**Hand-over note: spine decompression table for physiotherapy clinics**

The clinic group I visited treats disc patients by pulling the spine in slow cycles. It wants a motor-driven decompression table with a touch-screen console. We would build 60 a year. Works cost must stay under €6,000.

What they need:

- Pull adjustable from 25 to 400 N at the lower back over at least 80 mm, and from 25 to 200 N at the neck over at least 40 mm.
- Hips and legs set against the trunk by motor: 12° up, 20° down, 12° to each side, and 12° of roll each way.
- Head rest from 25° down to 35° up, set by staff before the session. It must hold 100 Nm.
- Patients up to 136 kg, 700 to 1,300 mm round the trunk. They may sit on the edge at the leg end to get on.
- 800 N leaned on the foot end, 800 N pushed down on one armrest, and a knee pushing the covers with 100 N.
- Lying surface no higher than 900 mm for getting on, and at least 1,000 mm for the therapist.
- Through an 800 mm door. No longer than 2.5 m at full travel. At most 180 kg with the console.
- 230 V from the clinic's usual cord (IEC C13 connector), rated 350 W.
- IEC 60601-1 applies. Under moving parts, feet need 120 mm.
- The patient can end the pull by hand at any time, and a power cut must end it too. The operator needs a stop at the console and one at the table.
- Surfaces are wiped with disinfectant between patients.

Our side: we are a small metal and upholstery workshop. There is no money for moulds or press tools, and we have one upholsterer.

# The design

**What the lower back asks for**

Only the lumbar spine should stretch. The lower ribs are held on a fixed pad, the hips lie on a section that draws away, and the spine spans the gap between them.

The simple way is a winch that pulls a harness over a fixed pad. About 50 kg of hips and legs lie there. At a friction of 0.4 they would swallow roughly 200 N, half the largest pull, and by an unknown amount. So the whole leg pad rides on a carriage, and a load cell measures the pull.

The hard load cases are a 136 kg patient (1,334 N) sitting 250 mm off the centre line on the leg pad, and 800 N on the foot end.

**One column beside a hanging post**

A scissor lift would fill the space under the hips, where the angle drives must go. Two columns cost twice as much. I take one bought three-stage column with 300 mm stroke, rated 4,000 N and 1,000 Nm. The seated patient is 562 mm from its axis, which gives 749 Nm. The 800 N lean with the carriage out gives 819 Nm. Patient and an estimated 115 kg of moving table weigh about 2,460 N.

The base is laid out for the heaviest patient on the ankle pad, up to 1,054 mm from the column's axis. With the feet at that end 435 mm from the axis, 95 kg there would tip the table when the carriage is out. So they stand at 635 mm. The patient then tips with 136 kg × 0.419 m = 57 kg m, and the table, about 125 kg without its console, resists with 95 kg × 0.589 m + 125 kg × 0.2 m = 81 kg m. Seated 250 mm to one side, the patient brings one foot to about 190 kg and the side tube next to it to about 160 MPa. The feet are rated 250 kg each.

Sideways the base is still too narrow for that seat. With the legs bent and rolled 15° to the side on which the patient sits, the weight lies 502 mm off the centre line, and the feet only 242 mm. Then 136 kg × 0.26 m = 35 kg m tips the table, against 125 kg × 0.242 m = 30 kg m. With the feet 60 mm further out on each side, 136 kg × 0.2 m = 27 kg m stands against 125 kg × 0.302 m = 38 kg m, of which the legs' own weight takes about 5. The base is then 664 mm wide, still less than the table. On the 5° slope of IEC 60601-1 the patient moves at least 60 mm further out, and 35 kg m beats the 33 left. The feet must go out further still; how far has to be worked out.

**Four motions at the hips**

A six-legged platform could make every motion, but it needs six actuators and moves them all for any one angle. Stacked axes need four, and each can be stopped alone. Cost and safety both favour the stack:

- Side bend turns on a vertical 40 mm post, 160 mm footward of the column.
- Flexion turns on a 20 mm pin, 102 mm further out.
- Roll turns on a 30 mm shaft that crosses the flexion axis.
- The pull carriage rides on top.

The upper ball of the roll actuator lies on the flexion axis, so flexion alone does not roll the patient.

The flexion axis lies 213 mm below the pad top. Raising the legs by 15° therefore moves the pad top about 55 mm toward the trunk. The angles are set first, and the belts are closed after that.

**Forces on each axis**

*Flexion.* 800 N on the ankle pad with the carriage out acts 762 mm from the pivot: 610 Nm, plus about 120 Nm of own weight. The 6,000 N actuator has its shortest lever, 206 mm, at 15° up, and still gives 1,234 Nm.

*Roll.* The seated patient makes 1,334 N × 0.25 m = 334 Nm with the table level, and about 395 Nm when it is rolled 15° to that side. There 4,000 N on the 105 mm lever would give 401 Nm, with nothing to spare for the pads' own weight. So the actuator is a slower one of 6,000 N, which gives about 600 Nm. Its full force brings the 20 mm thick arm on the post to about 270 MPa, which S355 bears, and the M10 bolts of its rod ends to about 50 MPa in shear.

*Side bend.* Gravity does not load a vertical axis. A 200 N shove at the ankle pad, 864 mm out with the carriage drawn away, makes 173 Nm. 1,500 N on a 130 mm lever gives 195 Nm, and 188 Nm at 15°.

*Post.* If the flexion actuator stalls with the legs level, its 6,000 N passes the post's lower bearing at a lever of 237 mm and bends the post there with 1,422 Nm. Over the 6,283 mm³ of a 40 mm bar that is 226 MPa. S235 would be at its yield point, so the post is S355. If the roll actuator stalls as well, it adds 577 Nm in the same plane and 626 Nm across it. That makes 2,095 Nm in all, and about 340 MPa with the pull along the post. The skin of so thick an S355 bar starts to yield at 345 MPa, and the whole section gives way only at 1.7 times that moment.

A sealed flange bearing and a plain bush 134 mm above it hold the post. Two 8 mm dowels take the bush's side load, and four M8 screws hold its plate down.

**The two pulls**

The lumbar carriage has four long ball bushes on two 20 mm shafts, 380 mm apart. I set the ceiling at 445 N. Uphill at 15°, 70 kg adds 178 N, so the 1,500 N actuator has ample reserve. Its stroke is 100 mm.

The neck plate runs on 12 mm shafts. 222 N plus 88 N for 14 kg at 40° makes 310 N, against 500 N. Its stroke is 50 mm. Both drives lie under what they pull, so they add no length.

**Head rest and armrests**

A motor for the head tilt would buy little, since staff set it once per session. A 10 mm spring-loaded pin in five holes at 55 mm radius does the job. 100 Nm puts 1,820 N on it, or 23 MPa in shear. A damped gas spring carries the section while the pin is out.

The armrests flank the 360 mm wide head box on one cross bar of 25 × 25 × 3 tube. 800 N over the outer screw of one pad twists that bar with 264 Nm and bends it with 184 Nm. That is about 205 MPa combined, before the holes, so bar and arms are S355.

**Pads and belts**

Pads are routed plywood, foam and stretched vinyl, which wipes clean and suits one upholsterer. Corset and harness close with hook-and-loop tape. At 8 N/cm², a 150 mm lap of 50 mm tape holds 600 N, above the 550 N at which the drive is set to trip, but below the 612 N that tilted legs can let through, so the lap must be longer.

**Letting go**

Both pull actuators are self-locking, so a power cut alone would leave the patient stretched. A release, fed by the supply and by a 19.2 V battery, therefore runs the pull motors back until little pull is left, when the mains fails or the patient presses the hand switch. Comparators control this, not firmware. The two stop buttons, one on the table and one on the console, cut all six motors from mains supply and battery alike. The pull then stays on until the operator starts again or the belts are peeled open by hand.

Electrics sit in a tray under the chest pad, with all 230 V parts under an earthed steel hood. The cables for the column and the leg section run between the two frame beams, tied to a comb. Those that go on to moving sections hang in a loop past the pivots. One floor cable feeds the console.

**Sixty a year without tooling**

Frames are sawn tube and laser-cut plate, MIG welded and powder coated. Where a machine screw passes through a tube, the outer wall has a large hole, so that the head bears on the inner one. Covers are folded from 1.2 mm steel where they do not swing. Those that swing are aluminium, to save mass. Post, cradle shaft and their sleeves are turned. Column, actuators, bearings and ball bushes are bought.

**Assembly and service**

Base, column and centre frame go together first. Post and yoke follow, then cradle, roll frame, carriage with its pads, pelvis pad, tray, chest pad, armrests and head section. The post's top plate is reamed for its dowels once the post turns freely. With the armrests off, four screws, reached from below through sleeves, release the chest pad and open the electrics.

**Check against the brief**

The model does not yet have the changes that this list calls for: among others, it still has the 1,000 Nm column, the smaller carriage bushes with their shafts and rails, and the feet not yet moved out sideways, and it lacks the means to bring back the release after a stop.

- Pulls and strokes: met with the sections level, 22 to 445 N over 100 mm and 22 to 222 N over 50 mm. Tilted, the cells can be 62 N and 13 N out, so small pulls are missed and the release may leave 77 N. The cells must be zeroed with the patient in place. Force accuracy is to be tested.
- Angles: met singly, with 15° up, 25° down, ±15° side bend and ±15° roll. Side bend and upward flexion together are held to 15°, or the pads would pinch; whether clinics need 12° of both must be asked.
- Head rest: met, 30° down to 40° up in five steps. The pin holds 100 Nm; the whole section is to be proof loaded.
- Patient on the leg pad's edge: met at the middle of its length, with the table level or rolled. Rolled 15° to that side, the patient alone makes about 395 Nm against 600 Nm. Toward its foot end missed, with up to 3,980 N on one bush, until the larger ones below are in.
- Foot end: met at its middle, missed toward its ends. With a lean on the middle, the rear bushes see about 1,470 N each, against 2,740 N at rest. A lean 250 mm to one side brings one bush to about 3,400 N, over its rating. Larger bushes, with shafts and rails to suit, must carry 3,400 × 1,334 / 800 = 5,670 N, since the heaviest patient may sit there. The feet stand far enough toward the foot end for that patient, but the ankle pad is no seat yet. With the legs bent and rolled to the patient's side, the table would tip sideways, so the feet must stand more than 60 mm further out on each side. The column must be one that holds 1,334 N × 1.08 m = 1,440 Nm, the worst case, with the patient 250 mm to one side, the carriage out and the legs partly lowered. Which bushes and which column to buy has to be worked out, together with the roll frame, carriage, plates and bolts that go with their sizes. The first table sold must have all this.
- Armrest: missed. IEC 60601-1 asks 2.5 times the stress in tensile strength of what carries a patient. The arm has 470 / 225 = 2.1 at its inner screw, the cross bar 470 / 205 = 2.3, and the base's side tubes have 360 / 160 = 2.25. All need thicker tube; proof load to be done.
- Covers: the skirt's stays carry the knee push at about 215 MPa, in S355; the sheet is to be tested.
- Height: met, 818 to 1,118 mm. The hanging post sets the low end, and short patients will want a step.
- Foot clearance: not shown. The 122 mm under the post leaves 2 mm for tolerances and the column's lean, so the lift must stop higher; to be measured on each table.
- Width: met, 688 mm. Length: met, under 2,300 mm with every axis at its worst.
- Mass: estimated at 137 to 157 kg, without the heavier parts called for above; to be weighed.
- Trunk size: corset and harness laid out for 600 to 1,450 mm; all belts to be tried on people.
- Power: not shown. All motors at once take 24 V × 12.7 A = 305 W from the supply, behind a C14 inlet. If its losses bring the draw from the mains over 350 W, fewer must run at once; to be measured.
- Release, stops and IEC 60601-1: release missed after a stop, all else to be tested. Once a stop is pressed, neither the hand switch nor a power cut releases the pull. The circuit that mends this has to be worked out, as the pressed button stays latched and keeps both stop loops open. No table may go to a clinic until a fresh press of the hand switch, or a power cut, brings back the release's feed and controls after a stop; the stops must still cut them, so that they can halt a faulty release.
- Disinfectant: to be tested on vinyl and paint. The loop tape inside corset and harness cannot be wiped clean and needs a washable liner.
- Cost: not costed. The hand-set head rest, the bought drives and the absence of tooling serve it; the sum against €6,000 must include the stronger column, bushes and roll actuator.

design.py (build123d, millimetres) builds the pieces and their assembly, and ends with product, the parts list, where each made piece names the folder of its shop programs. Its other words: bodies: what moves as one, the first standing still; joins: how the copies of a body hold; joints: a tree, each at 0 in the pose drawn; stops: copies that meet at the end of a range; loops: pins that close a linkage; couples: gears, screws, belts and cables; cables: drawn only; order: each copy with the way it comes from, and how far; show: about six seconds of the product at work; carries: the load of its use; yearly: how many are made in a year; spec: the ratings, loads, sizes and flows of such a product; drives: what moves each axis; tools: tool points with their payload; unit: two parts of one bought reducer or screw; tolerances: datums, sizes and fits that matter, by piece. Part 1 of 5:

FILE: design.py
"""Robotic spine decompression table: four padded sections on one lifting column, and a touch-screen console.

The patient lies on the back, in one of two places.
For the lumbar pull the hips lie on the leg section, in the hip harness, which the traction strap ties to the carriage. The corset of the short
fixed pad (the pelvis wrap) holds the lower ribs, and the head lies on the chest pad. So the lumbar spine alone spans the gap over the
swivel post, between the fixed corset and the harness that draws away. The angles are set first, and the belts are closed after that.
For the neck pull the patient lies further up: pelvis on the short pad, chest under its belt, and the head strapped between the rolls.

X runs toward the head, Z up; the origin lies on the floor under the column.
"""
import math
from collections import namedtuple
from functools import cache

from build123d import *


# Stock. Tubes are (width, height, wall).
SHEET, SKIRT_T = 1.2, 1.5  # folded covers, flat covers
LUG_T = 6  # every tab that an actuator's slot takes
BASE_TUBE = (40, 60, 2)
BEAM_TUBE = (40, 60, 2)
SPINE_TUBE = (60, 40, 2)
RAIL_TUBE = (60, 20, 1.5)
BEARER_TUBE = (40, 20, 2)
OUTRIGGER_TUBE = (40, 40, 4)  # the head section twists its open end, which the thick wall keeps square
ARM_TUBE, ARM_SLEEVE = (25, 25, 3), (32, 32, 3)
CLEAR = {3: 3.4, 4: 4.5, 5: 5.5, 6: 6.6, 8: 9, 10: 11, 14: 15.5}  # clearance holes
COUNTERSUNK = {3: 6.72, 5: 11.2, 10: 22.4}  # ISO 10642 heads
ACCESS = {6: 12, 8: 14.5, 10: 18}  # in the outer wall of a tube, so that a head bears on the inner one
PIN_HOLE = 10.2  # for ISO 7379 shoulder screws
SHAFT_PLAY = 0.05  # ground off a bar that goes through insert bearings
SHAFT_LEAD_IN = 0.5  # on a shaft that goes through ball bushes
PILOT, SHEET_PILOT = 3, 3.4  # for a 4.2 tapping screw in plywood, and in a tube's wall

# Base
BASE_X = (-655, 531)  # long toward the foot end, so that the heaviest patient on the ankle pad does not tip the table lengthwise; sideways the feet have still to move out
BASE_W = 544
BASE_Z = 20  # underside of the tubes
BASE_TOP = BASE_Z + BASE_TUBE[1]
BASE_MID = sum(BASE_X) / 2
BASE_ENDS = (BASE_X[0] + BASE_TUBE[0] / 2, BASE_X[1] - BASE_TUBE[0] / 2)
BASE_SIDE_Y = (BASE_W - BASE_TUBE[0]) / 2
DECK_T = 1.5
FOOT_Y, FOOT_H, FOOT_PAD, FOOT_SPIGOT = 242, 14, 25, (16, 8)  # levelling feet in weld-in bushes
PLINTH = (220, 278, 25)
PLINTH_X = 18
PLINTH_Z = BASE_TOP
PLINTH_BOLTS = (180, 200)  # from below, through the cross tubes

# Lifting column
LIFT = (-110, 190)  # at its lowest, the swivel post stays 122 above the deck: IEC 60601-1 asks 120 for a foot
COLUMN_Z = PLINTH_Z + PLINTH[2]
OUTER, MIDDLE, INNER = (146, 140), (130, 124), (114, 108)
OUTER_TOP, MIDDLE_Z, MIDDLE_TOP, INNER_Z, COLUMN_TOP = 355, 177, 519, 290, 640
COLUMN_WALL, COLUMN_END, COLUMN_RIM, COLUMN_GLIDE = 3, 14, 4, 30
COLUMN_BOLTS = (80, 56)  # four M10 at each end
COLUMN_CABLE = (-12, -24)
SPINDLE_X, SPINDLE_D, SPINDLE_Z, SPINDLE_LEAD = 18, 16, (305, 570), 4
NUT_Z = (405, 435)
CHAIN_X, CHAIN_Z, CHAIN_R = -17, (265, 425), 15
CHAIN_ROD_Y, CHAIN_ROD_Z = 18.5, (365, 325)

# Centre frame
PAD_Z = 845  # underside of the three main pads
COVER_TOP = PAD_Z - 2 * SHEET
FRAME_TOP = PAD_Z - BEARER_TUBE[1]
COLUMN_PLATE_T = 10
RISER_Z = COLUMN_TOP + COLUMN_PLATE_T
RISER_T, RISER_X, RISER_WINDOW, RISER_SLOT = 6, (-105, 70, 190), (-14, 66), (65, 145)
BEAM_X, BEAM_Y = (-100, 540), 70
BEAM_IN = BEAM_Y - BEAM_TUBE[0] / 2
BEAM_Z = FRAME_TOP - BEAM_TUBE[1]
NOSE_SEAT, NOSE_X, NOSE_BOLTS = (50, 2 * (BEAM_IN - RISER_T), 12), -80, (26, 56)
NOSE_DOWEL, NOSE_DOWELS = (8, 24), [(0, -35), (0, 35)]  # they take the post's push and twist, 5.2 kN each when a patient gets on; the screws only hold the plate down
TOP_PLATE_Z, TOP_PLATE_T, TOP_PLATE_NOSE = 798, 12, 34  # low and short, so that the leg pad swings over it
PELVIS_BEARERS, PELVIS_BEARER_L = (-5, 75), 380
CHEST_BEARERS = (240, 526.5)
BEARER_TAB = (30, 93, 4)
PAD_SCREW_Y, CHEST_SCREW_Y = 140, 272
SCREW_SLEEVE = (16, 1.5)  # leads each screw of the chest pad, and its key, from the tray's floor past the electrics
OUTRIGGER_X, OUTRIGGER_Z = 489, 795
LANES, LANE_PITCH, LANE_Z, MOTOR_CABLE = 6, 12, 790, 6  # cables side by side between the beams
COMB, COMB_X, COMB_SLOT = (20, 2 * BEAM_IN, 3), 202, (8, 5.5)

# Covers
COVER_Y = 295
PELVIS_COVER_X, PELVIS_COVER_Z, PELVIS_COVER_END = (-62, 111), 745, 165
PELVIS_COVER_TAB = (195, 240, 32)  # from y, to y, length
PELVIS_COVER_SCREWS = [(x, y) for x in (PELVIS_COVER_X[0] + 25, PELVIS_COVER_X[1] - 25) for y in (205, 230)]
TRAY_X, TRAY_Z = (214, 548), 746
TRAY_FLOOR = TRAY_Z + SHEET
TRAY_SCREW_Z = (760, 800)
TRAY_END_SCREWS, TRAY_END_TONGUE = (-240, -60, 60, 240), (25, 110)
SKIRT_X, SKIRT_EDGE_Z, SKIRT_POINT = (-790, -228), 760, (-392, 601)
SKIRT_HANGERS, SKIRT_HANGER_Z, SKIRT_STAY_Z = (-617, -262), 769, 629
HANGER, STAY, HANGER_SCREW_Y = (20, 4, 4, 248), (25, 6, 10, 242), (256, 272)  # width, thickness, bend radius and inner end of the skirts' brackets

# Swivel post and yoke
SIDE_BEND = (-15, 15)
POST_X, POST_D = -160, 40
SPACER_TUBE = (50, 41)
POST_Z = (314, 814)
SPACER_Z, SLEEVE_Z, ARM_Z, COLLAR_Z = 502, 400, 380, 350  # lower face of each piece on the post
SLEEVE_D, POST_THREAD, SET_SCREW_Z = 52, 24, 485
SWIVEL_BOLTS, SWIVEL_FLANGE, SWIVEL_RING = 144, 15, (2, 51.2)  # UCFL208: bolts, flange, ends of the inner ring
POST_BUSH = (POST_D, 44, 14, 52, 2)  # bore, outside, length, and its flange
WEB_Z, WEB_T = 708, 8
YOKE_IN, YOKE_T, YOKE_BACK = 32, 8, 25
LEVER_Z, LEVER = BEAM_Z - LUG_T, 130
BEND_PIN_X = 130

# Flexion and roll; the two axes cross
FLEXION, ROLL = (-25, 15), (-15, 15)
PIVOT_X, PIVOT_Z, PIVOT_D = -262, 715, 20
HUB, HUB_FRONT, HUB_BORE, HUB_SOCKET = (60, 60, 40), 20, 23, (24, 18)
SHAFT_D, SHAFT_END = 30, -724
PILLOW_X, PILLOW_H, PILLOW_BOLTS, PILLOW_FOOT, PILLOW_LONG = (-340, -635), 42.9, 121, 17, 22.2  # UCP206
CRADLE_SLEEVE_D, CRADLE_BOLT_X = 42, -675
FLEX_LOW, FLEX_HIGH = (PIVOT_X, 0, 457), (-700, 0, 671)  # pins of the flexion actuator
ROLL_LOW, ROLL_HIGH = (-224, -105, 393), (PIVOT_X, -105, PIVOT_Z)  # balls of the roll actuator
BALL_W, EAR_GAP = 32, 32.4
ROLL_Z = PIVOT_Z + PILLOW_H  # underside of the roll frame
ROLL_TUBES, ROLL_W = (-265, -760), 460
SEAT, SLOT_WASHER = (48, 150, 12), (13, 30, 6)  # DIN 7349 washers bridge the pillow blocks' slots
SWIVEL_GRUB, PILLOW_GRUB = (8, 6, (30, 150)), (6, 5, (-30, -150))  # thread, length, angles

# Lumbar carriage. At home its rails, bushes, cross tube and hangers all stop 25 or more short of the roll frame's front tube and its supports: room for a finger
LUMBAR_PULL = 100
GUIDE_D, GUIDE_Y, GUIDE_H = 20, 190, 21
GUIDE_Z = FRAME_TOP - GUIDE_H
SUPPORT_PAD, SUPPORT_BOLTS = (64, 32, 6), 48
GUIDE_X = (ROLL_TUBES[1] + BEAM_TUBE[0] / 2 + SUPPORT_PAD[2], ROLL_TUBES[0] - BEAM_TUBE[0] / 2 - SUPPORT_PAD[2])
BUSH_X, BUSH_BOLTS, BUSH_L = (-392, -537), (70, 40), 96  # SC20LUU
RAIL_X, CARRIAGE_TUBES = (-854, -340), (-370, -617)
SHORT_PLUG = (3, 10)  # head and skirt of the plugs in rails and roll frame
ANKLE_BAR_X, ANKLE_SCREWS = (-970, -806), (-955, -893)  # the bars stop 26 short of the roll frame
CELL, CELL_NUT, CELL_EYE = (51, 19, 51), 5, 21  # S-beam load cell, its lock nut, and the eye up to its pin
CELL_RELIEF, CELL_TONGUE = (7.7, 3), 6  # the groove behind the eye's thread, and the root of its tongue
CELL_REACH = CELL[2] + CELL_NUT + CELL_EYE
PULL_Y, PULL_Z = 68, 797
PULL_DOUBLER = (RAIL_TUBE[0] - 4, 50, 4)  # takes the tab's moment to both side walls of the tube
PULL_CELL_X = ROLL_TUBES[0] - BEAM_TUBE[0] / 2

# Actuators: pin to pin when drawn in, and strokes. Their limit switches open just past the ends of each axis
FLEX_RET, PULL_RET, NECK_RET, ROLL_RET = 378, 255, 185, 295
FLEX_STROKE, BEND_STROKE, ROLL_STROKE = 170, 70, 60
GEARBOX, GEARBOX_Z, MOTOR_D, MOTOR_AT = 50, (28, 94), 56, (22, 60)
ROD_D, EYE_W, EYE_SLOT = 25, 25, 6.4
MOTOR_LONG, MOTOR_SHORT = 165, 125
FLEX_GEARBOX_Z, FLEX_MOTOR_Y = (60, 105), 46

# Head section; sizes in the side view count from the hinge
HEAD_TILT, NECK_PULL = (-30, 40), 50
HINGE_X, HINGE_Z = 614, 748
HINGE_Y, HINGE_T = 177, 8  # outer face of the hinge plates
HINGE_BAR, HINGE_BAR_END = 25, 562
TIE_BAR, TIE_BAR_AT = 16, (-24, 56)
LOW_TIE_BAR, LOW_TIE_BAR_AT = 12, (-20, -6)
STOP_R, STOP_ANGLES = 32, (169, 218)
INDEX_R, INDEX_ANGLE, INDEX_STEPS, INDEX_HOLE, INDEX_BOSS = 55, 225, (-30, -15, 0, 20, 40), 10.5, (25, 20)  # on the far side
HEAD_T = 6
CHEEK_SCREWS = [(24, z) for z in (22, 2, -18)]
BOX_X, BOX_W, BOX_Z = (648, 1036), 360, (696, 847.5)
HEAD_Y = BOX_W / 2 - SHEET  # outer face of the head frame
BOX_SCREWS, BOX_END_SCREWS = [(46, 12), (46, -40)], [(409, -40), (409, 78)]
BOX_END_LAP = 20  # the end cover laps over both sides
BOX_GROMMET = (725, 110)
GROMMET, PLUG_GROMMET = (16, 12), (25, 20)  # groove and bore; the plugs of the neck leads pass through the large one
LID_SCREW_Y, LID_SCREW_Z = 60, 835
HEAD_CROSS_X = (700, 1027)  # inner faces
NECK_GUIDE_D, NECK_GUIDE_Y, NECK_GUIDE_H, NECK_SUPPORT_BOLTS = 12, 120, 15, 36
NECK_BUSH_X, NECK_BUSH_BOLTS = (733, 944), (26, 30.5)
NECK_Z = 752
NECK_ROD_X = HEAD_CROSS_X[0] + CELL_REACH + NECK_RET
NECK_BRACKET_SCREWS = [(x, 45) for x in (870, 910)]
HEAD_PLATE_Z, HEAD_PLATE_T = 851, 15
HEAD_NOSE = 35  # the plate's front is soft: at +40 degrees the neck pull brings nothing hard within 25 of the chest pad
TILT_SENSOR, TILT_SENSOR_AT, TILT_SENSOR_BOLTS = (36, 24, 12), (790, 110), 26  # on the floor of the box
NECK_GUIDE_Z = HEAD_PLATE_Z - NECK_GUIDE_H

# Armrests
ARMREST_BAR_X, ARMREST_BAR_L, ARMREST_PITCH, ARMREST_Z = 529.5, 644, 80, 607
ARMREST_BAR_Z = ARMREST_Z + ARM_SLEEVE[1] - ARM_SLEEVE[2] - ARM_TUBE[1] / 2
ARMREST_SLEEVE_Y = (250, 325)
ARMREST_FLANGE, ARMREST_BOLTS, ARMREST_HANGER_T = (2 * BEAM_IN, 70, 6), (70, 48), 10
ARMREST_HANGER_X = ARMREST_BAR_X - ARM_TUBE[0] / 2 - ARMREST_FLANGE[2] - ARMREST_HANGER_T
ARMREST_Y, ARMREST_SCREWS, ARMREST_ARM_END = 280, (620, 860), 885

# A gas spring on the far side carries the head section while its plunger is out, and damps it: 50 Nm at -30 degrees, 39 level, 20 at +40
GAS_D, GAS_ROD_D, GAS_RET, GAS_STROKE, GAS_EYE = 18, 8, 235, 150, 10
GAS_LUG_Y = HEAD_Y - HEAD_T - LUG_T  # inner face of both lugs
GAS_LOW, GAS_HIGH = (562, GAS_LUG_Y - GAS_EYE / 2, ARMREST_BAR_Z), (874, GAS_LUG_Y - GAS_EYE / 2, 673)

# Upholstery. A pad: outline, corner radius, board, height of the seam, and the rise and run of the crown above it
Pad = namedtuple("Pad", "corners r board seam rise run")
Roll = namedtuple("Roll", "width length height left right edge")
VINYL, WRAP, ROLL_BOARD = 1, 15, 12
WELT, WELT_R, WELT_ROOT, WELT_SET = 1.4, 2, 0.5, 2.5  # how far it stands out, its radii, and its place below the seam
PAD_W, PAD_SEAM, PAD_RISE = 624, 63, 20
PAD_TOP = PAD_Z + PAD_SEAM + PAD_RISE


def oblong(length, width):
    return ((-length / 2, -width / 2), (length / 2, -width / 2), (length / 2, width / 2), (-length / 2, width / 2))


LEG_X, LEG = -503, Pad(oblong(526, PAD_W), 28, 18, PAD_SEAM, PAD_RISE, 70)
PELVIS_X, PELVIS = -7, Pad(oblong(238, PAD_W), 28, 18, PAD_SEAM, PAD_RISE, 70)
CHEST_X, CHEST = 353, Pad(((-148, -PAD_W / 2), *oblong(416, PAD_W)[1:3], (-148, PAD_W / 2), (-208, 230), (-208, -230)), 28, 18, PAD_SEAM, PAD_RISE, 70)
ANKLE_X, ANKLE = -924, Pad(oblong(132, 580), 18, 18, 58, 14, 45)
ARMREST_X, ARMREST = 743, Pad(oblong(384, 125), 22, 12, 49, 6, 25)
BOLSTER_X, BOLSTER_Y, BOLSTER = -607, 170, Roll(245, 230, 128, 62, 105, 6)
BOLSTER_TAPE = (160, 100, 2)  # hook-and-loop
NECK_ROLL_X, NECK_ROLL_Y, NECK_ROLL = 857, 100, Roll(136, 348, 108, 60, 60, 10)
NECK_ROLL_SCREWS = [(x, y) for x in (-90, 90) for y in (-20,)]

# Belts: centre along the bed, and width
BELT_T, BELT_END = 2, 240
THIGH_BELT, PELVIS_BELT, CHEST_BELT, HEAD_BELT = (-389, 106), (-7, 114), (382, 108), (813, 87)
HIP_HARNESS, PELVIS_WRAP, ANKLE_CUFF_W, TRACTION_STRAP_W = (-311, 122), (-36, 196), 100, 60
SEAM, SEAM_IN = (0.6, 0.3), 8  # the stitched seam along each edge, as the groove that is marked for the needle
TAPE_T, TAPE_W, WIDE_TAPE_W, TAPE_END = 1, 50, 100, 5  # hook tape and loop tape
BELT_LAYER = BELT_T + 2 * TAPE_T
CLAMP, CLAMP_PITCH, CLAMP_Y, HEAD_CLAMP_Y = (80, 20, 2), 34, 255, 152  # under the boards

# Harness hook under the chest tray; its outline counts from the boss at the tray's underside
HOOK_X, HOOK_Y = 318, -268
HOOK_DOUBLER = (120, 40, 3)  # in the tray
HOOK_BOSS, HOOK_FLAT, HOOK_T, HOOK_CHEEK_T = ((44, 37), (31, 64)), 18, 5, 3
HOOK_SCREW_Z, HOOK_BOLTS, HOOK_STUD, HOOK_EYE = (-14, -28), ((47, -165), (59, -112)), (30, -33), (50, -140)

# Electrics in the chest tray
BOARD, BOARD_R, BOARD_AT, BOARD_STANDOFF = (240, 150, 1.6), 3, (345, -175), 10
BOARD_HOLES = [(x, y) for x in (-114, -12, 114) for y in (-69, 69)] + [(114, -24), (-12, 0), (-114, 0)]
PLUG_Y = 56  # the motors' plugs stand along the far edge, the others between them along the near edge
MOTOR_PLUGS = {name: (x, PLUG_Y) for name, x in (("lumbar", -72), ("lift", -44), ("flexion", -12), ("roll", 20), ("bend", 52), ("neck", 104))}
SIGNAL_PLUGS = {name: (x, -PLUG_Y - 6) for name, x in (("patient", -58), ("lumbar cell", -28), ("neck cell", 4), ("tilt", 18), ("console", 36), ("stop", 68), ("battery", 90))}
POWER_PLUG = (110, -8)
SUPPLY_AT, SUPPLY_BOLTS = (330, 162), (150, 50)
PANEL_Z, INLET_X, STOP_X, HAND_SWITCH_X = 793, 330, 488, 275
STOP_HOLE = 22.3  # IEC 60947-5-1 button
HAND_COIL, HAND_COIL_AT = (25, 30, 5.5), (465, 275, 650)  # mean diameter, turns and pitch of the hand switch's lead, and where they start
EARTH_AT, GROMMET_AT = (400, 255), (480, 20)
HAND_SOCKET_AT, CONSOLE_SOCKET_AT, PLUG_L, HAND_SWITCH = (495, 228), (381, -42), 36, (28, 75)
FRAME_EARTH = (20, 790)  # y and z on the armrest hanger
SERRATED_WASHER = (4.3, 8, 0.5)  # bore, outside and thickness, DIN 6798 A for M4
# All that carries 230 V lies under a steel hood, in the tray's far corner. No slot in either is wider than VENT
HOOD_X, HOOD_Y, HOOD_TOP, HOOD_FOOT, HOOD_GROMMET = (216.6, 466), (96, 292.4), 821, 15, (452, 128)
HOOD_SCREWS = [(260, 87), (420, 87), (475, 140), (475, 262)]  # a serrated washer under each head cuts through the tray's powder and earths the hood
VENT, VENT_PITCH = (40, 2.4), 7
BATTERY, BATTERY_AT, BATTERY_BOLTS, BATTERY_EAR = (90, 50, 26), (400, 8), 102, 2

# Console
CONSOLE_AT, CONSOLE_TURN = (1361, 162), -4
CONSOLE_FEET, CONSOLE_FOOT_Z, CONSOLE_FOOT_T, CONSOLE_LOBE = (300, 300), 25, 4, 35
CONSOLE_POST, CONSOLE_TOP, CONSOLE_PORT = 40, 714, 14
CONSOLE_LEAN, FACE, FACE_CHIN = 10, (248, 240, 3), (70, 36)
SCREEN_Y, BEZEL, SCREEN_CUT, SCREEN_DEEP, SCREEN_BOLTS = 143, (186, 144, 6), (174, 128), 36, (150, 100)
CASE_DEEP, GUSSET_H = 38, 64
STOP_BOX, STOP_BOX_Y, STOP_WINDOW = (80, 96, 54), -2, (50, 84)  # on the back of the case; the operator's stop button stands on it, and is struck over the face's top edge

X, Y, Z = Vector(1, 0, 0), Vector(0, 1, 0), Vector(0, 0, 1)
LOW = (Align.CENTER, Align.CENTER, Align.MIN)
HIGH = (Align.CENTER, Align.CENTER, Align.MAX)
SIDES = (-1, 1)  # near, far


def at(x, y, z, up=Z, right=None):
    """The place of a piece: its origin, and where its Z and X point."""
    right = right or (Y if abs(up.X) > 0.9 else X)
    return Location(Plane((x, y, z), x_dir=right, z_dir=up))


def upright(x, y, z, thickness):
    """The place of a plate that is drawn in the side view, with its middle plane at y."""
    return at(x, y + thickness / 2, z, -Y)


def grid(dx, dy, x=0, y=0):
    return [(x + i * dx / 2, y + j * dy / 2) for i in SIDES for j in SIDES]


def polar(r, angle):
    return r * math.cos(math.radians(angle)), r * math.sin(math.radians(angle))


def outline(*corners):
    """A sketch through corners (x, y); a third number rounds that corner."""
    with BuildSketch() as sketch:
        Polygon(*[corner[:2] for corner in corners], align=None)
        for x, y, *radius in corners:
            if radius:
                fillet(sketch.vertices().sort_by_distance((x, y, 0))[0], radius[0])
    return sketch.sketch


def both_ways(*corners):
    """The corners of one half, followed by their mirror image across the X axis."""
    return (*corners, *[(x, -y, *radius) for x, y, *radius in reversed(corners)])


def holes(d, places, depth=None):
    """Holes in the piece that is being built: through it, or so deep below each place."""
    with Locations(*places):
        if depth:
            Cylinder(d / 2, depth, align=HIGH, mode=Mode.SUBTRACT)
        else:
            Hole(d / 2)


def blind_holes(d, places, depth):
    """Holes below each place that end in the drill's point."""
    holes(d, places, depth)
    with Locations(*places), Locations((0, 0, -depth)):
        Cone(0, d / 2, 0.3 * d, align=HIGH, mode=Mode.SUBTRACT)


def blind_threads(d, places, depth, drilled):
    holes(d, places, depth)
    blind_holes(d - {5: 0.8, 6: 1, 8: 1.2, 10: 1.5}[d], places, drilled)


def countersinks(d, places):
    with Locations(*places):
        CounterSinkHole(CLEAR[d] / 2, COUNTERSUNK[d] / 2, counter_sink_angle=90)


def turned(*corners):
    """A body of revolution about Z through corners (diameter, z)."""
    with BuildPart() as body:
        with BuildSketch(Plane.XZ):
            Polygon(*[(d / 2, z) for d, z in corners], align=None)
        revolve(axis=Axis.Z)
    return body.part


def tube(section, length):
    """A length of rectangular tube along X, about its middle."""
    width, height, wall = section
    with BuildPart() as stock:
        with BuildSketch(Plane.YZ):
            RectangleRounded(width, height, 2 * wall)
            RectangleRounded(width - 2 * wall, height - 2 * wall, wall, mode=Mode.SUBTRACT)
        extrude(amount=length / 2, both=True)
    return stock.part


def wall_holes(section, d, places, way=Z, access=None):
    """Screw holes in the wall of a tube that faces that way, each with a way in through the wall opposite."""
    half = section[1] / 2 if way.Z else section[0] / 2
    holes(CLEAR[d], [at(*place, way) for place in places])
    holes(access or ACCESS[d], [at(*(Vector(place) - way * half), -way) for place in places], half)


def flange(length, height, ear=0, t=SHEET):
    """A wall along X, folded up at a radius of one thickness from a sheet that lies on z = 0 and ends at y = 0. Ears close the corners."""
    with BuildPart() as wall:
        with BuildSketch(Plane.YZ):
            with Locations((0, 2 * t)):
                Circle(2 * t)
                Circle(t, mode=Mode.SUBTRACT)
                Rectangle(2 * t, 2 * t, align=(Align.MIN, Align.MAX), mode=Mode.INTERSECT)
        extrude(amount=length / 2, both=True)
        with Locations((0, 1.5 * t, 2 * t)):
            Box(length + 2 * ear, t, height - 2 * t, align=LOW)
    return wall.part


def straights(path):
    """Start, end and left hand of each straight of a line that runs round each (y, z, radius) in turn, to the left where the radius is positive; its ends have radius 0."""
    runs = []
    for (y0, z0, r0), (y1, z1, r1) in zip(path, path[1:]):
        way = math.atan2(z1 - z0, y1 - y0) - math.asin((r1 - r0) / math.hypot(y1 - y0, z1 - z0))
        left = Vector(-math.sin(way), math.cos(way))
        runs.append((Vector(y0, z0) - left * r0, Vector(y1, z1) - left * r1, left))
    return runs


def beside(path, offset):
    """The line that runs so far to the left of such a line."""
    (start, _, first), (_, end, last) = straights(path)[0], straights(path)[-1]
    start, end = start + first * offset, end + last * offset
    return (start.X, start.Y, 0), *[(y, z, r - offset) for y, z, r in path[1:-1]], (end.X, end.Y, 0)


def strip(t, width, *path):
    """A bent strip, centred on x = 0, with such a line as its middle."""
    runs = straights(path)
    with BuildPart() as band:
        with BuildSketch(Plane.YZ):
            with BuildLine():
                skins = [[Line(a + left * k, b + left * k) for a, b, left in runs] for k in (-t / 2, t / 2)]
                for skin in skins:
                    for before, after in zip(skin, skin[1:]):
                        TangentArc(before @ 1, after @ 0, tangent=before % 1)
                Line(skins[0][0] @ 0, skins[1][0] @ 0)
                Line(skins[0][-1] @ 1, skins[1][-1] @ 1)
            make_face()
        extrude(amount=width / 2, both=True)
    return band.part


# ---------------------------------------------------------------- Base
@cache
def make_base_end_tube():
    with BuildPart() as piece:
        add(tube(BASE_TUBE, BASE_W))
        holes(FOOT_SPIGOT[0], [at(s * FOOT_Y, 0, -BASE_TUBE[1] / 2, -Z) for s in SIDES], 5)
    return piece.part


@cache
def make_base_side_tube():
    with BuildPart() as piece:
        add(tube(BASE_TUBE, BASE_X[1] - BASE_X[0] - 2 * BASE_TUBE[0]))
        holes(5, [at(0, 0, -BASE_TUBE[1] / 2, -Z)], 5)  # vent
    return piece.part


@cache
def make_base_cross_tube():
    with BuildPart() as piece:
        add(tube(BASE_TUBE, BASE_W - 2 * BASE_TUBE[0]))
        wall_holes(BASE_TUBE, 10, [(s * PLINTH_BOLTS[1] / 2, 0, 0) for s in SIDES], access=22)
    return piece.part


@cache
def make_foot_pad():
    flange_t, spigot = BASE_Z - FOOT_H, FOOT_SPIGOT[0] - 0.3
    top = flange_t + FOOT_SPIGOT[1]
    with BuildPart() as piece:
        add(turned((10, 0), (FOOT_PAD - 1, 0), (FOOT_PAD, 0.5), (FOOT_PAD, flange_t), (spigot, flange_t), (spigot, top - 0.5), (spigot - 1, top), (10, top)))
    return piece.part


@cache
def make_deck():
    with BuildPart() as piece:
        with BuildSketch():
            RectangleRounded(BASE_X[1] - BASE_X[0] - 4, BASE_W - 4, 3)
            with Locations((PLINTH_X - BASE_MID, 0)):  # the plinth stands in this window, on the cross tubes
                RectangleRounded(PLINTH[0] + 2, PLINTH[1] + 2, 3, mode=Mode.SUBTRACT)
        extrude(amount=DECK_T)
    return piece.part


@cache
def make_plinth():
    with BuildPart() as piece:
        with BuildSketch():
            with Locations((PLINTH_X, 0)):
                RectangleRounded(*PLINTH[:2], 2)
        extrude(amount=PLINTH[2])
        with BuildSketch():
            SlotOverall(120, 36, rotation=90)  # a window under the column
        extrude(amount=PLINTH[2], mode=Mode.SUBTRACT)
        countersinks(10, [at(x, y, 0, -Z) for x, y in grid(*COLUMN_BOLTS)])
        blind_threads(10, [at(x, y, 0, -Z) for x, y in grid(*PLINTH_BOLTS, PLINTH_X)], 17, 21)
    return piece.part


# ---------------------------------------------------------------- Centre frame
PAD_SCREWS = [(s * PAD_SCREW_Y, 0, 0) for s in SIDES]
SWIVEL_HOLES = [(POST_X, s * SWIVEL_BOLTS / 2) for s in SIDES]
CHEST_NUTS = [(x, s * CHEST_SCREW_Y) for x in CHEST_BEARERS for s in SIDES]
LANE_Y = [LANE_PITCH * (k - (LANES - 1) / 2) for k in range(LANES)]


@cache
def make_column_plate():
    with BuildPart() as piece:
        with BuildSketch():
            add(outline(*both_ways((RISER_X[1] + 8, 62, 8), (POST_X + 50, 62, 10), (POST_X + 24, 92, 14), (POST_X - 24, 92, 14), (POST_X - 52, 26, 30))))
        extrude(amount=COLUMN_PLATE_T)
        holes(56, [(POST_X, 0)])
        holes(CLEAR[14], SWIVEL_HOLES)
        holes(CLEAR[10], grid(*COLUMN_BOLTS))
        holes(22, [COLUMN_CABLE])
    return piece.part


@cache
def make_riser():
    front, foot, back = RISER_X
    height, beam = FRAME_TOP - RISER_Z, BEAM_Z - RISER_Z
    with BuildPart() as piece:
        with BuildSketch():
            add(outline((front, 0), (foot, 0), (foot, 35, 30), (back, beam - 5, 10), (back, height), (front, height)))
            with Locations(RISER_WINDOW):
                RectangleRounded(116, 76, 25, mode=Mode.SUBTRACT)  # the cables of the leg section leave here
            with Locations(RISER_SLOT):
                SlotOverall(210, 30, mode=Mode.SUBTRACT)  # a slot weld to the beam
        extrude(amount=RISER_T)
    return piece.part


@cache
def make_beam():
    with BuildPart() as piece:
        add(tube(BEAM_TUBE, BEAM_X[1] - BEAM_X[0]))
    return piece.part


@cache
def make_nose_seat():
    with BuildPart() as piece:
        Box(*NOSE_SEAT, align=LOW)
        holes(8, grid(*NOSE_BOLTS))
        holes(NOSE_DOWEL[0], NOSE_DOWELS)  # H7
    return piece.part


@cache
def make_top_plate():
    half = NOSE_SEAT[1] / 2 - 1
    with BuildPart() as piece:
        with BuildSketch():
            add(outline(*both_ways((NOSE_X + NOSE_SEAT[0] / 2, half, 6), (POST_X - TOP_PLATE_NOSE, half, TOP_PLATE_NOSE))))
        extrude(amount=TOP_PLATE_T)
        holes(POST_BUSH[1], [(POST_X, 0)])  # H7
        holes(CLEAR[8], grid(*NOSE_BOLTS, NOSE_X))
        holes(NOSE_DOWEL[0], [(NOSE_X + x, y) for x, y in NOSE_DOWELS])  # H7, reamed together with the seat once the post turns freely
    return piece.part


@cache
def make_pelvis_bearer():
    with BuildPart() as piece:
        add(tube(BEARER_TUBE, PELVIS_BEARER_L))
        wall_holes(BEARER_TUBE, 6, PAD_SCREWS)
    return piece.part


@cache
def make_chest_bearer():
    with BuildPart() as piece:
        add(tube(BEARER_TUBE, 2 * (COVER_Y - SHEET - BEARER_TAB[2])))
        wall_holes(BEARER_TUBE, 6, [(s * CHEST_SCREW_Y, 0, 0) for s in SIDES])
        holes(SHEET_PILOT, [at(y, -BEARER_TUBE[0] / 2, 0, -Y) for y in TRAY_END_SCREWS], 5)
    return piece.part


@cache
def make_screw_sleeve():
    (d, wall), length = SCREW_SLEEVE, FRAME_TOP - TRAY_FLOOR - 0.8
    with BuildPart() as piece:
        Cylinder(d / 2, length, align=HIGH)
        holes(d - 2 * wall, [(0, 0)])
    return piece.part


@cache
def make_bearer_tab():
    with BuildPart() as piece:
        with BuildSketch():
            RectangleRounded(*BEARER_TAB[:2], 4, align=(Align.CENTER, Align.MAX))
        extrude(amount=BEARER_TAB[2])
        holes(4, [(0, z - COVER_TOP - 1) for z in TRAY_SCREW_Z])
    return piece.part


OUTRIGGER_Y = (BEAM_Y + BEAM_TUBE[0] / 2, HINGE_Y + HINGE_BAR)
HINGE_BAR_X = (OUTRIGGER_X - OUTRIGGER_TUBE[0] / 2, HINGE_BAR_END)
HINGE_BAR_TOP = OUTRIGGER_Z - OUTRIGGER_TUBE[1] / 2


@cache
def make_outrigger():
    with BuildPart() as piece:
        add(tube(OUTRIGGER_TUBE, OUTRIGGER_Y[1] - OUTRIGGER_Y[0]))
    return piece.part


@cache
def make_hinge_bar():
    with BuildPart() as piece:
        Box(HINGE_BAR_X[1] - HINGE_BAR_X[0], HINGE_BAR, HINGE_BAR)
    return piece.part


@cache
def make_index_bar():
    """The far hinge bar. Its end is cut back at 45 degrees, so that the index cheek's arm clears bar and weld at the lowest step"""
    end, half = (HINGE_BAR_X[1] - HINGE_BAR_X[0]) / 2, HINGE_BAR / 2
    with BuildPart() as piece:
        with BuildSketch(Plane.XZ):
            Polygon((-end, -half), (end - HINGE_BAR, -half), (end, half), (-end, half), align=None)
        extrude(amount=half, both=True)
    return piece.part


def hinge_sketch():
    """A fixed plate of the head hinge, still without its holes and slot: a tail to its bar, a horn for the tie bar, and a round end about the hinge."""
    top = HINGE_BAR_TOP - HINGE_Z
    with BuildSketch() as sketch:
        add(outline((-95, top), (-95, top - HINGE_BAR), (-44, top - HINGE_BAR, 4), (-40, -28, 20), (-16, -44, 16), (2, -42, 6), (4, 0), (-13, 24, 10), (-13, 68, 5), (-35, 68, 5), (-35, 36, 5), (-44, top, 5)))
        Circle(14)
    return sketch.sketch


def stop_slot():
    start, end = STOP_ANGLES[0] + HEAD_TILT[0], STOP_ANGLES[1] + HEAD_TILT[1]
    with BuildSketch() as sketch:
        SlotArc(CenterArc((0, 0), STOP_R, start, end - start), CLEAR[6])
    return sketch.sketch


@cache
def make_hinge_plate():
    with BuildPart() as piece:
        with BuildSketch():
            add(hinge_sketch())
            add(stop_slot(), mode=Mode.SUBTRACT)
        extrude(amount=HINGE_T)
        holes(8, [(0, 0)])
    return piece.part


@cache
def make_index_plate():
    with BuildPart() as piece:
        with BuildSketch():
            add(hinge_sketch())
            SlotArc(CenterArc((0, 0), INDEX_R, 170, INDEX_ANGLE + HEAD_TILT[1] - 171.5), 20)  # it ends close behind the last hole, clear of the head box
            Polygon((0, 0), *[polar(INDEX_R, a) for a in (170, 200, 230, 266)], align=None)
            add(stop_slot(), mode=Mode.SUBTRACT)
        extrude(amount=HINGE_T)
        holes(8, [(0, 0)])
        holes(INDEX_HOLE, [polar(INDEX_R, INDEX_ANGLE + step) for step in INDEX_STEPS])
    return piece.part


@cache
def make_tie_bar():
    with BuildPart() as piece:
        Box(2 * (HINGE_Y - HINGE_T), TIE_BAR, TIE_BAR)
    return piece.part


@cache
def make_low_tie_bar():
    with BuildPart() as piece:
        Box(2 * (HINGE_Y - HINGE_T), LOW_TIE_BAR, LOW_TIE_BAR)
    return piece.part


@cache
def make_bend_tab():
    with BuildPart() as piece:
        with BuildSketch():
            add(outline((-13, 13, 12), (-13, BEAM_IN + 8 - LEVER, 4), (60, BEAM_IN + 8 - LEVER, 4), (60, -40, 8), (13, 13, 12)))
        extrude(amount=LUG_T)
        holes(PIN_HOLE, [(0, 0)])
    return piece.part


@cache
def make_cable_comb():
    with BuildPart() as piece:
        with BuildSketch():
            Rectangle(*COMB[:2])
            with GridLocations(0, LANE_PITCH, 1, LANES + 1):
                RectangleRounded(*COMB_SLOT, 1, mode=Mode.SUBTRACT)  # a tie goes round each cable and the web under it
        extrude(amount=COMB[2])
    return piece.part


@cache
def make_armrest_hanger():
    low, top = -ARMREST_FLANGE[1] / 2, FRAME_TOP - ARMREST_BAR_Z - 6
    with BuildPart() as piece:
        with BuildSketch():
            add(outline((-BEAM_IN, low, 4), (BEAM_IN, low, 4), (BEAM_IN, top), (-BEAM_IN, top)))
        extrude(amount=ARMREST_HANGER_T)
        holes(8, grid(*ARMREST_BOLTS))
        holes(4, [(FRAME_EARTH[0], FRAME_EARTH[1] - ARMREST_BAR_Z)])
    return piece.part


@cache
def make_armrest_flange():
    with BuildPart() as piece:
        with BuildSketch():
            RectangleRounded(*ARMREST_FLANGE[:2], 4)
        extrude(amount=ARMREST_FLANGE[2])
        holes(CLEAR[8], grid(*ARMREST_BOLTS))
    return piece.part


@cache
def make_armrest_bar():
    with BuildPart() as piece:
        add(tube(ARM_TUBE, ARMREST_BAR_L))
        holes(8, [at((k + 0.5) * ARMREST_PITCH, -ARM_TUBE[0] / 2, 0, -Y) for k in range(-2, 2)], 5)
    return piece.part


@cache
def make_armrest_sleeve():
    with BuildPart() as piece:
        add(tube(ARM_SLEEVE, ARMREST_SLEEVE_Y[1] - ARMREST_SLEEVE_Y[0]))
    return piece.part


@cache
def make_bar_lug():
    root = ARMREST_BAR_X + ARM_TUBE[0] / 2 - GAS_LOW[0]
    with BuildPart() as piece:
        with BuildSketch():
            add(outline((root, -11), (12, -11, 10), (12, 11, 10), (root, 11)))
        extrude(amount=LUG_T)
        holes(8, [(0, 0)])
    return piece.part


ARMREST_ARM_X = (ARMREST_BAR_X - ARM_TUBE[0] / 2, ARMREST_ARM_END)


@cache
def make_armrest_arm():
    with BuildPart() as piece:
        add(tube(ARM_TUBE, ARMREST_ARM_X[1] - ARMREST_ARM_X[0]))
        wall_holes(ARM_TUBE, 6, [(x - sum(ARMREST_ARM_X) / 2, 0, 0) for x in ARMREST_SCREWS])
    return piece.part


# ---------------------------------------------------------------- Swivel post and yoke
SPACER_TOP = RISER_Z + SWIVEL_RING[0]
THRUST_Z = RISER_Z + SWIVEL_RING[1]
PIVOT_REACH = PIVOT_X - POST_X
ARM_WAY = Vector(ROLL_LOW[0] - POST_X, ROLL_LOW[1], 0).normalized()
ARM_ACROSS = Z.cross(ARM_WAY)
ARM_REACH = math.hypot(ROLL_LOW[0] - POST_X, ROLL_LOW[1])


@cache
def make_post():
    shoulder, top, d = ARM_Z + 2 - POST_Z[0], POST_Z[1] - POST_Z[0], POST_D - SHAFT_PLAY
    with BuildPart() as piece:
        add(turned((0, 0), (POST_THREAD - 4, 0), (POST_THREAD, 2), (POST_THREAD, shoulder), (d - 2, shoulder), (d, shoulder + 1), (d, top - 1), (d - 2, top), (0, top)))
        blind_holes(8.5, [at(POST_D / 2, 0, SET_SCREW_Z - POST_Z[0], X)], 2)  # the set screw of the sleeve stands in this seat
    return piece.part


@cache
def make_thrust_ring():
    top, (d, bore) = WEB_Z - THRUST_Z, SPACER_TUBE
    with BuildPart() as piece:
        add(turned((bore, 0), (d - 1, 0), (d, 0.5), (d, top - 0.5), (d - 1, top), (bore, top)))
    return piece.part


@cache
def make_yoke_web():
    with BuildPart() as piece:
        with BuildSketch():
            add(outline(*both_ways((YOKE_BACK + 6, YOKE_IN, 5), (-62, YOKE_IN))))
        extrude(amount=WEB_T)
        holes(POST_D + 0.2, [(0, 0)])
    return piece.part


@cache
def make_yoke_cheek():
    back, top, low = YOKE_BACK - PIVOT_REACH, LEVER_Z - PIVOT_Z, WEB_Z - PIVOT_Z - 6
    with BuildPart() as piece:
        with BuildSketch():
            add(outline((-22, -22, 21), (25, -22, 40), (50, low, 40), (back, low, 4), (back, top), (57, top), (34, 22, 15), (-22, 22, 21)))
        extrude(amount=YOKE_T)
        holes(PIVOT_D, [(0, 0)])
    return piece.part


@cache
def make_bend_lever():
    half = YOKE_IN + YOKE_T + 6
    with BuildPart() as piece:
        with BuildSketch():
            add(outline((-45, -half, 5), (31, -half, 5), (31, half - 8, 20), (13, LEVER - 25, 40), (13, LEVER + 13, 12), (-13, LEVER + 13, 12), (-22, half, 15), (-45, half, 5)))
        extrude(amount=LUG_T)
        holes(POST_D + 0.2, [(0, 0)])
        holes(PIN_HOLE, [(0, LEVER)])
    return piece.part


@cache
def make_post_spacer():
    top, bore = SPACER_TOP - SPACER_Z, SPACER_TUBE[1]
    with BuildPart() as piece:
        add(turned((bore, 0), (45, 0), (45, 8), (47, 10), (47, 34), (49, 35), (49, 38), (47, 39), (47, top - 0.5), (46, top), (bore, top)))
    return piece.part


@cache
def make_post_sleeve():
    top, bore = SPACER_Z - SLEEVE_Z, POST_D + 0.1
    with BuildPart() as piece:
        add(turned((bore + 2, 0), (SLEEVE_D, 0), (SLEEVE_D, top - 5), (SLEEVE_D + 2, top - 4), (SLEEVE_D + 2, top - 1), (SLEEVE_D, top), (bore + 2, top), (bore, top - 1), (bore, 1)))
        holes(8, [at(SLEEVE_D / 2, 0, SET_SCREW_Z - SLEEVE_Z, X)], 10)
    return piece.part


@cache
def make_flexion_lug():
    root = POST_X - SLEEVE_D / 2 - FLEX_LOW[0]
    with BuildPart() as piece:
        with BuildSketch():
            add(outline((-13, -12, 12), (root, -26), (root, 26), (-13, 12, 12)))
        extrude(amount=LUG_T)
        holes(PIN_HOLE, [(0, 0)])
    return piece.part


@cache
def make_roll_arm():
    with BuildPart() as piece:
        with BuildSketch():
            Circle(34)
            Rectangle(ARM_REACH - 22, EAR_GAP, align=(Align.MIN, Align.CENTER))
        extrude(amount=SLEEVE_Z - ARM_Z)
        holes(POST_D + 0.5, [(0, 0)])
    return piece.part


@cache
def make_arm_ear():
    with BuildPart() as piece:
        with BuildSketch():
            add(outline((14, -14, 13), (14, 14, 13), (-50, 13, 4), (-50, -14, 4)))
        extrude(amount=LUG_T)
        holes(PIN_HOLE, [(0, 0)])
    return piece.part


@cache
def make_post_collar():
    top, bore = ARM_Z - COLLAR_Z, POST_THREAD + 0.5
    with BuildPart() as piece:
        add(turned((bore, 0), (44, 0), (46, 1), (46, 13), (50, 15), (50, top - 1), (48, top), (bore, top)))
    return piece.part


# ---------------------------------------------------------------- Cradle
HUB_END = PIVOT_X + HUB_FRONT - HUB[0]
CRADLE_SLEEVE_X = PILLOW_X[1] - PILLOW_LONG


@cache
def make_cradle_hub():
    with BuildPart() as piece:
        with Locations((HUB_FRONT - HUB[0] / 2, 0, 0)):
            Box(*HUB)
        holes(HUB_BORE, [at(0, 0, 0, Y)])
        holes(HUB_SOCKET[0], [at(HUB_END - PIVOT_X, 0, 0, -X)], HUB_SOCKET[1])
    return piece.part


@cache
def make_cradle_shaft():
    spigot, end, d = HUB_SOCKET[0] - 0.1, HUB_END - SHAFT_END, SHAFT_D - SHAFT_PLAY
    with BuildPart() as piece:
        add(turned((0, 2 - HUB_SOCKET[1]), (spigot - 2, 2 - HUB_SOCKET[1]), (spigot, 3 - HUB_SOCKET[1]), (spigot, 0), (d - 1, 0), (d, 0.5), (d, end - 1), (d - 2, end), (0, end)))
        holes(8.2, [at(0, 0, HUB_END - CRADLE_BOLT_X, X)])
    return piece.part


@cache
def make_cradle_sleeve():
    length, bore, d = CRADLE_SLEEVE_X - SHAFT_END, SHAFT_D + 0.1, CRADLE_SLEEVE_D
    with BuildPart() as piece:
        add(turned((bore + 1, 0), (d - 4, 0), (d, 2), (d, length - 1), (d - 2, length), (bore + 1, length), (bore, length - 0.5), (bore, 0.5)))
        holes(8.2, [at(0, 0, CRADLE_SLEEVE_X - CRADLE_BOLT_X, X)])
    return piece.part


@cache
def make_cradle_lug():
    root = PIVOT_Z - CRADLE_SLEEVE_D / 2 - FLEX_HIGH[2]
    with BuildPart() as piece:
        with BuildSketch():
            add(outline((-13, -13, 12), (12, -13, 12), (14, root), (-22, root)))
        extrude(amount=LUG_T)
        holes(PIN_HOLE, [(0, 0)])
    return piece.part


# ---------------------------------------------------------------- Roll frame and lumbar carriage
ROLL_MID = ROLL_Z + BEAM_TUBE[1] / 2
SPINE_X = (ROLL_TUBES[1] + BEAM_TUBE[0] / 2, PULL_CELL_X)
SUPPORT_SCREWS = [s * GUIDE_Y + k * SUPPORT_BOLTS / 2 for s in SIDES for k in SIDES]
RAIL_HOLES = [place for bush in BUSH_X for place in grid(*BUSH_BOLTS, bush)]


@cache
def make_roll_front_tube():
    with BuildPart() as piece:
        add(tube(BEAM_TUBE, ROLL_W))
        wall_holes(BEAM_TUBE, 10, [(PULL_Y, 0, PULL_Z - ROLL_MID)], Y)
        holes(GUIDE_D + 0.5, [at(s * GUIDE_Y, 0, GUIDE_Z - ROLL_MID, Y) for s in SIDES])  # the guide shafts go in here
        holes(8, [at(y, BEAM_TUBE[0] / 2, GUIDE_Z - ROLL_MID, Y) for y in SUPPORT_SCREWS], 5)  # room for the tips of the supports' screws
    return piece.part


@cache
def make_roll_rear_tube():
    with BuildPart() as piece:
        add(tube(BEAM_TUBE, ROLL_W))
        holes(8, [at(y, -BEAM_TUBE[0] / 2, GUIDE_Z - ROLL_MID, -Y) for y in SUPPORT_SCREWS], 5)
    return piece.part


@cache
def make_spine():
    with BuildPart() as piece:
        add(tube(SPINE_TUBE, SPINE_X[1] - SPINE_X[0]))
        holes(5, [at(0, 0, -SPINE_TUBE[1] / 2, -Z)], 5)  # vent
    return piece.part


@cache
def make_bearing_seat():
    with BuildPart() as piece:
        with BuildSketch():
            RectangleRounded(*SEAT[:2], 8)
        extrude(amount=SEAT[2])
        holes(12, [(0, s * PILLOW_BOLTS / 2) for s in SIDES])
    return piece.part

@cache
def make_support_pad():
    with BuildPart() as piece:
        with BuildSketch():
            RectangleRounded(*SUPPORT_PAD[:2], 4)
        extrude(amount=SUPPORT_PAD[2])
        holes(GUIDE_D + 1, [(0, 0)])
        holes(6, [(s * SUPPORT_BOLTS / 2, 0) for s in SIDES])
    return piece.part


@cache
def make_roll_ear():
    root = ROLL_Z - PIVOT_Z
    with BuildPart() as piece:
        with BuildSketch():
            add(outline((-15, -15, 14), (15, -15, 14), (13, root), (-19, root)))
        extrude(amount=LUG_T)
        holes(PIN_HOLE, [(0, 0)])
    return piece.part


def guide_shaft(d, length):
    with BuildPart() as piece:
        Cylinder(d / 2, length, align=LOW)
        chamfer(piece.edges().filter_by(GeomType.CIRCLE), SHAFT_LEAD_IN)
    return piece.part


@cache
def make_lumbar_shaft():
    return guide_shaft(GUIDE_D, GUIDE_X[1] - GUIDE_X[0] - 1)


@cache
def make_neck_shaft():
    return guide_shaft(NECK_GUIDE_D, HEAD_CROSS_X[1] - HEAD_CROSS_X[0] - 1)


@cache
def make_cell_eye():
    with BuildPart() as piece:
        add(turned((0, -17), (8, -17), (10, -16), (10, 0), (CELL_RELIEF[0], 0), CELL_RELIEF, (22, CELL_RELIEF[1]), (22, CELL_EYE + 9), (18, CELL_EYE + 11), (0, CELL_EYE + 11)))
        with Locations(*[(0, s * (LUG_T / 2 + 5), CELL_TONGUE) for s in SIDES]):
            Box(30, 10, 40, align=LOW, mode=Mode.SUBTRACT)  # the tongue for the actuator's slot
        holes(PIN_HOLE, [at(0, 0, CELL_EYE, Y)])
    return piece.part


@cache
def make_carriage_rail():
    places = [(x - sum(RAIL_X) / 2, y, 0) for x, y in RAIL_HOLES]
    with BuildPart() as piece:
        add(tube(RAIL_TUBE, RAIL_X[1] - RAIL_X[0]))
        wall_holes(RAIL_TUBE, 6, places, -Z)
    return piece.part


@cache
def make_carriage_tube():
    with BuildPart() as piece:
        add(tube(RAIL_TUBE, 2 * GUIDE_Y - RAIL_TUBE[0]))
        wall_holes(RAIL_TUBE, 6, PAD_SCREWS)
    return piece.part


@cache
def make_ankle_bar():
    """Of the rail's own tube, and welded under it, side wall on side wall."""
    with BuildPart() as piece:
        add(tube(RAIL_TUBE, ANKLE_BAR_X[1] - ANKLE_BAR_X[0]))
        wall_holes(RAIL_TUBE, 6, [(x - sum(ANKLE_BAR_X) / 2, 0, 0) for x in ANKLE_SCREWS])
    return piece.part


@cache
def make_pull_doubler():
    with BuildPart() as piece:
        with BuildSketch():
            RectangleRounded(*PULL_DOUBLER[:2], 3)
        extrude(amount=PULL_DOUBLER[2])
    return piece.part


@cache
def make_pull_tab():
    root = FRAME_TOP - PULL_DOUBLER[2] - PULL_Z
    with BuildPart() as piece:
        with BuildSketch():
            add(outline((-13, -13, 12), (13, -13, 12), (13, root), (-20, root)))
        extrude(amount=LUG_T)
        holes(PIN_HOLE, [(0, 0)])
    return piece.part


# ---------------------------------------------------------------- Head section
STOP_SCREWS = [polar(STOP_R, angle) for angle in STOP_ANGLES]
INDEX_AT = polar(INDEX_R, INDEX_ANGLE)
HEAD_IN = HEAD_Y - HEAD_T
HEAD_PLATE_X = sum(BOX_X) / 2
HEAD_PLATE_TOP = HEAD_PLATE_Z + HEAD_PLATE_T
NECK_BUSH_HOLES = [(x, y) for bush in NECK_BUSH_X for s in SIDES for x, y in grid(*NECK_BUSH_BOLTS, bush, s * NECK_GUIDE_Y)]
NECK_ROLL_HOLES = [(NECK_ROLL_X + x, s * (NECK_ROLL_Y + y)) for s in SIDES for x, y in NECK_ROLL_SCREWS]


def clamp_holes(belt, y=CLAMP_Y):
    return grid(CLAMP_PITCH, 2 * y, belt[0])


def cheek_sketch():
    with BuildSketch() as sketch:
        add(outline((33, -28, 6), (33, 32, 6), (12, 28, 20), (-14, 33, 24), (-44, 8, 10), (-35, -28, 9), (4, -32, 30), (16, -25, 10)))
    return sketch.sketch


def cheek_holes():
    holes(12, [(0, 0)])  # seat of the bush
    holes(6, STOP_SCREWS)
    holes(6.2, CHEEK_SCREWS)  # close, as these screws carry the head's moment


@cache
def make_head_cheek():
    with BuildPart() as piece:
        with BuildSketch():
            add(cheek_sketch())
        extrude(amount=HEAD_T)
        cheek_holes()
    return piece.part


@cache
def make_index_cheek():
    with BuildPart() as piece:
        with BuildSketch():
            add(cheek_sketch())
            with Locations(Location(polar(INDEX_R / 2, INDEX_ANGLE), INDEX_ANGLE)):
                SlotCenterToCenter(INDEX_R, 30)
        extrude(amount=HEAD_T)
        cheek_holes()
        holes(16.5, [INDEX_AT])
    return piece.part


@cache
def make_index_boss():
    d, length = INDEX_BOSS
    with BuildPart() as piece:
        add(turned((16, 0), (d - 3, 0), (d, 1.5), (d, length - 1), (d - 2, length), (16, length)))
    return piece.part


@cache
def make_head_side():
    front, end = BOX_X[0] + 2 - HINGE_X, HEAD_CROSS_X[1] + HEAD_T - HINGE_X
    low, top = BOX_Z[0] + 4 - HINGE_Z, BOX_Z[1] - 2.5 - HINGE_Z
    with BuildPart() as piece:
        with BuildSketch():
            add(outline((16, -26, 10), (front, -26), (front, low, 3), (end, low, 3), (end, top, 3), (front + 45, top, 3), (front, 30), (16, 30, 6)))
            add(outline((100, low + 18, 12), (end - 22, low + 18, 12), (end - 22, top - 20, 12), (100, top - 20, 12)), mode=Mode.SUBTRACT)
        extrude(amount=HEAD_T)
        holes(6, CHEEK_SCREWS)
        holes(3, BOX_SCREWS + BOX_END_SCREWS)
    return piece.part


@cache
def make_head_lug():
    top = BOX_Z[0] + 20 - GAS_HIGH[2]
    with BuildPart() as piece:
        with BuildSketch():
            add(outline((-12, -12, 11), (12, -12, 11), (18, top, 2), (-18, top, 2)))
        extrude(amount=LUG_T)
        holes(8, [(0, 0)])
    return piece.part


@cache
def make_head_cross_plate():
    low, top = NECK_Z - 16 - NECK_GUIDE_Z, 12.5
    with BuildPart() as piece:
        with BuildSketch():
            add(outline((-HEAD_IN, low), (HEAD_IN, low), (HEAD_IN, top, 3), (-HEAD_IN, top, 3)))
            with Locations(*[(s * 90, low + 48) for s in SIDES]):
                RectangleRounded(140, 68, 15, mode=Mode.SUBTRACT)
        extrude(amount=HEAD_T)
        holes(CLEAR[10], [(0, NECK_Z - NECK_GUIDE_Z)])
        holes(NECK_GUIDE_D + 1, [(s * NECK_GUIDE_Y, 0) for s in SIDES])  # the guide shafts go in here
        holes(5, [(s * NECK_GUIDE_Y + k * NECK_SUPPORT_BOLTS / 2, 0) for s in SIDES for k in SIDES])
        holes(4, [(s * LID_SCREW_Y, LID_SCREW_Z - NECK_GUIDE_Z) for s in SIDES])
    return piece.part


def head_plate_sketch(keep):
    """The outline over the box, behind the joint to the nose (TOP) or before it (BOTTOM)."""
    with BuildSketch() as sketch:
        RectangleRounded(BOX_X[1] - BOX_X[0], BOX_W, 6)
        split(bisect_by=Plane.YZ.offset(BOX_X[0] + HEAD_NOSE - HEAD_PLATE_X), keep=keep)
    return sketch.sketch


@cache
def make_head_plate_nose():
    with BuildPart() as piece:
        extrude(head_plate_sketch(Keep.BOTTOM), amount=HEAD_PLATE_T, dir=Z)
    return piece.part


@cache
def make_head_plate():
    with BuildPart() as piece:
        extrude(head_plate_sketch(Keep.TOP), amount=HEAD_PLATE_T, dir=Z)
        countersinks(5, [(x - HEAD_PLATE_X, y, HEAD_PLATE_T) for x, y in NECK_BUSH_HOLES + NECK_BRACKET_SCREWS])
        holes(CLEAR[6], [(x - HEAD_PLATE_X, y) for x, y in NECK_ROLL_HOLES])
        holes(6, [(x - HEAD_PLATE_X, y) for x, y in clamp_holes(HEAD_BELT, HEAD_CLAMP_Y)])
    return piece.part


@cache
def make_neck_bracket():
    top, middle = HEAD_PLATE_Z - NECK_Z, sum(x for x, y in NECK_BRACKET_SCREWS) / 2 - NECK_ROD_X
    bend = top - 2.5 * LUG_T
    with BuildPart() as piece:
        with BuildSketch(Plane.XZ):
            add(outline((-13, -13, 12), (13, -13, 12), (13, 20, 20), (middle + 32, bend - 12, 10), (middle + 32, bend), (middle - 32, bend), (middle - 32, bend - 30, 10), (-13, 24, 6)))
        extrude(amount=LUG_T / 2, both=True)
        with Locations((middle, 0, 0)):
            add(strip(LUG_T, 64, (0, bend - 1, 0), (2 * LUG_T, bend, -2 * LUG_T), (57, top - LUG_T / 2, 0)))
        holes(PIN_HOLE, [at(0, 0, 0, Y)])
        holes(5, [(x - NECK_ROD_X, y, top) for x, y in NECK_BRACKET_SCREWS], LUG_T)
    return piece.part


# ---------------------------------------------------------------- Covers
BEND = 2 * SHEET  # outside radius of their folds
CORNER_EAR = SHEET - 0.3  # a wall between two others ends this far past the floor


@cache
def make_skirt():
    tail, nose = SKIRT_X
    with BuildPart() as piece:
        with BuildSketch():
            add(outline((tail, COVER_TOP, 2), (tail, SKIRT_EDGE_Z, 4), (*SKIRT_POINT, 70), (nose, 660, 95), (nose, COVER_TOP, 2)).moved(Pos(-nose, -COVER_TOP)))
        extrude(amount=SKIRT_T)
        holes(CLEAR[4], [(x - nose, z - COVER_TOP) for x, z in SKIRT_SCREWS])
    return piece.part


SKIRT_STAY_X = THIGH_BELT[0] - CLAMP_PITCH / 2
SKIRT_STAY_TOP = PAD_Z - BELT_T - CLAMP[2]
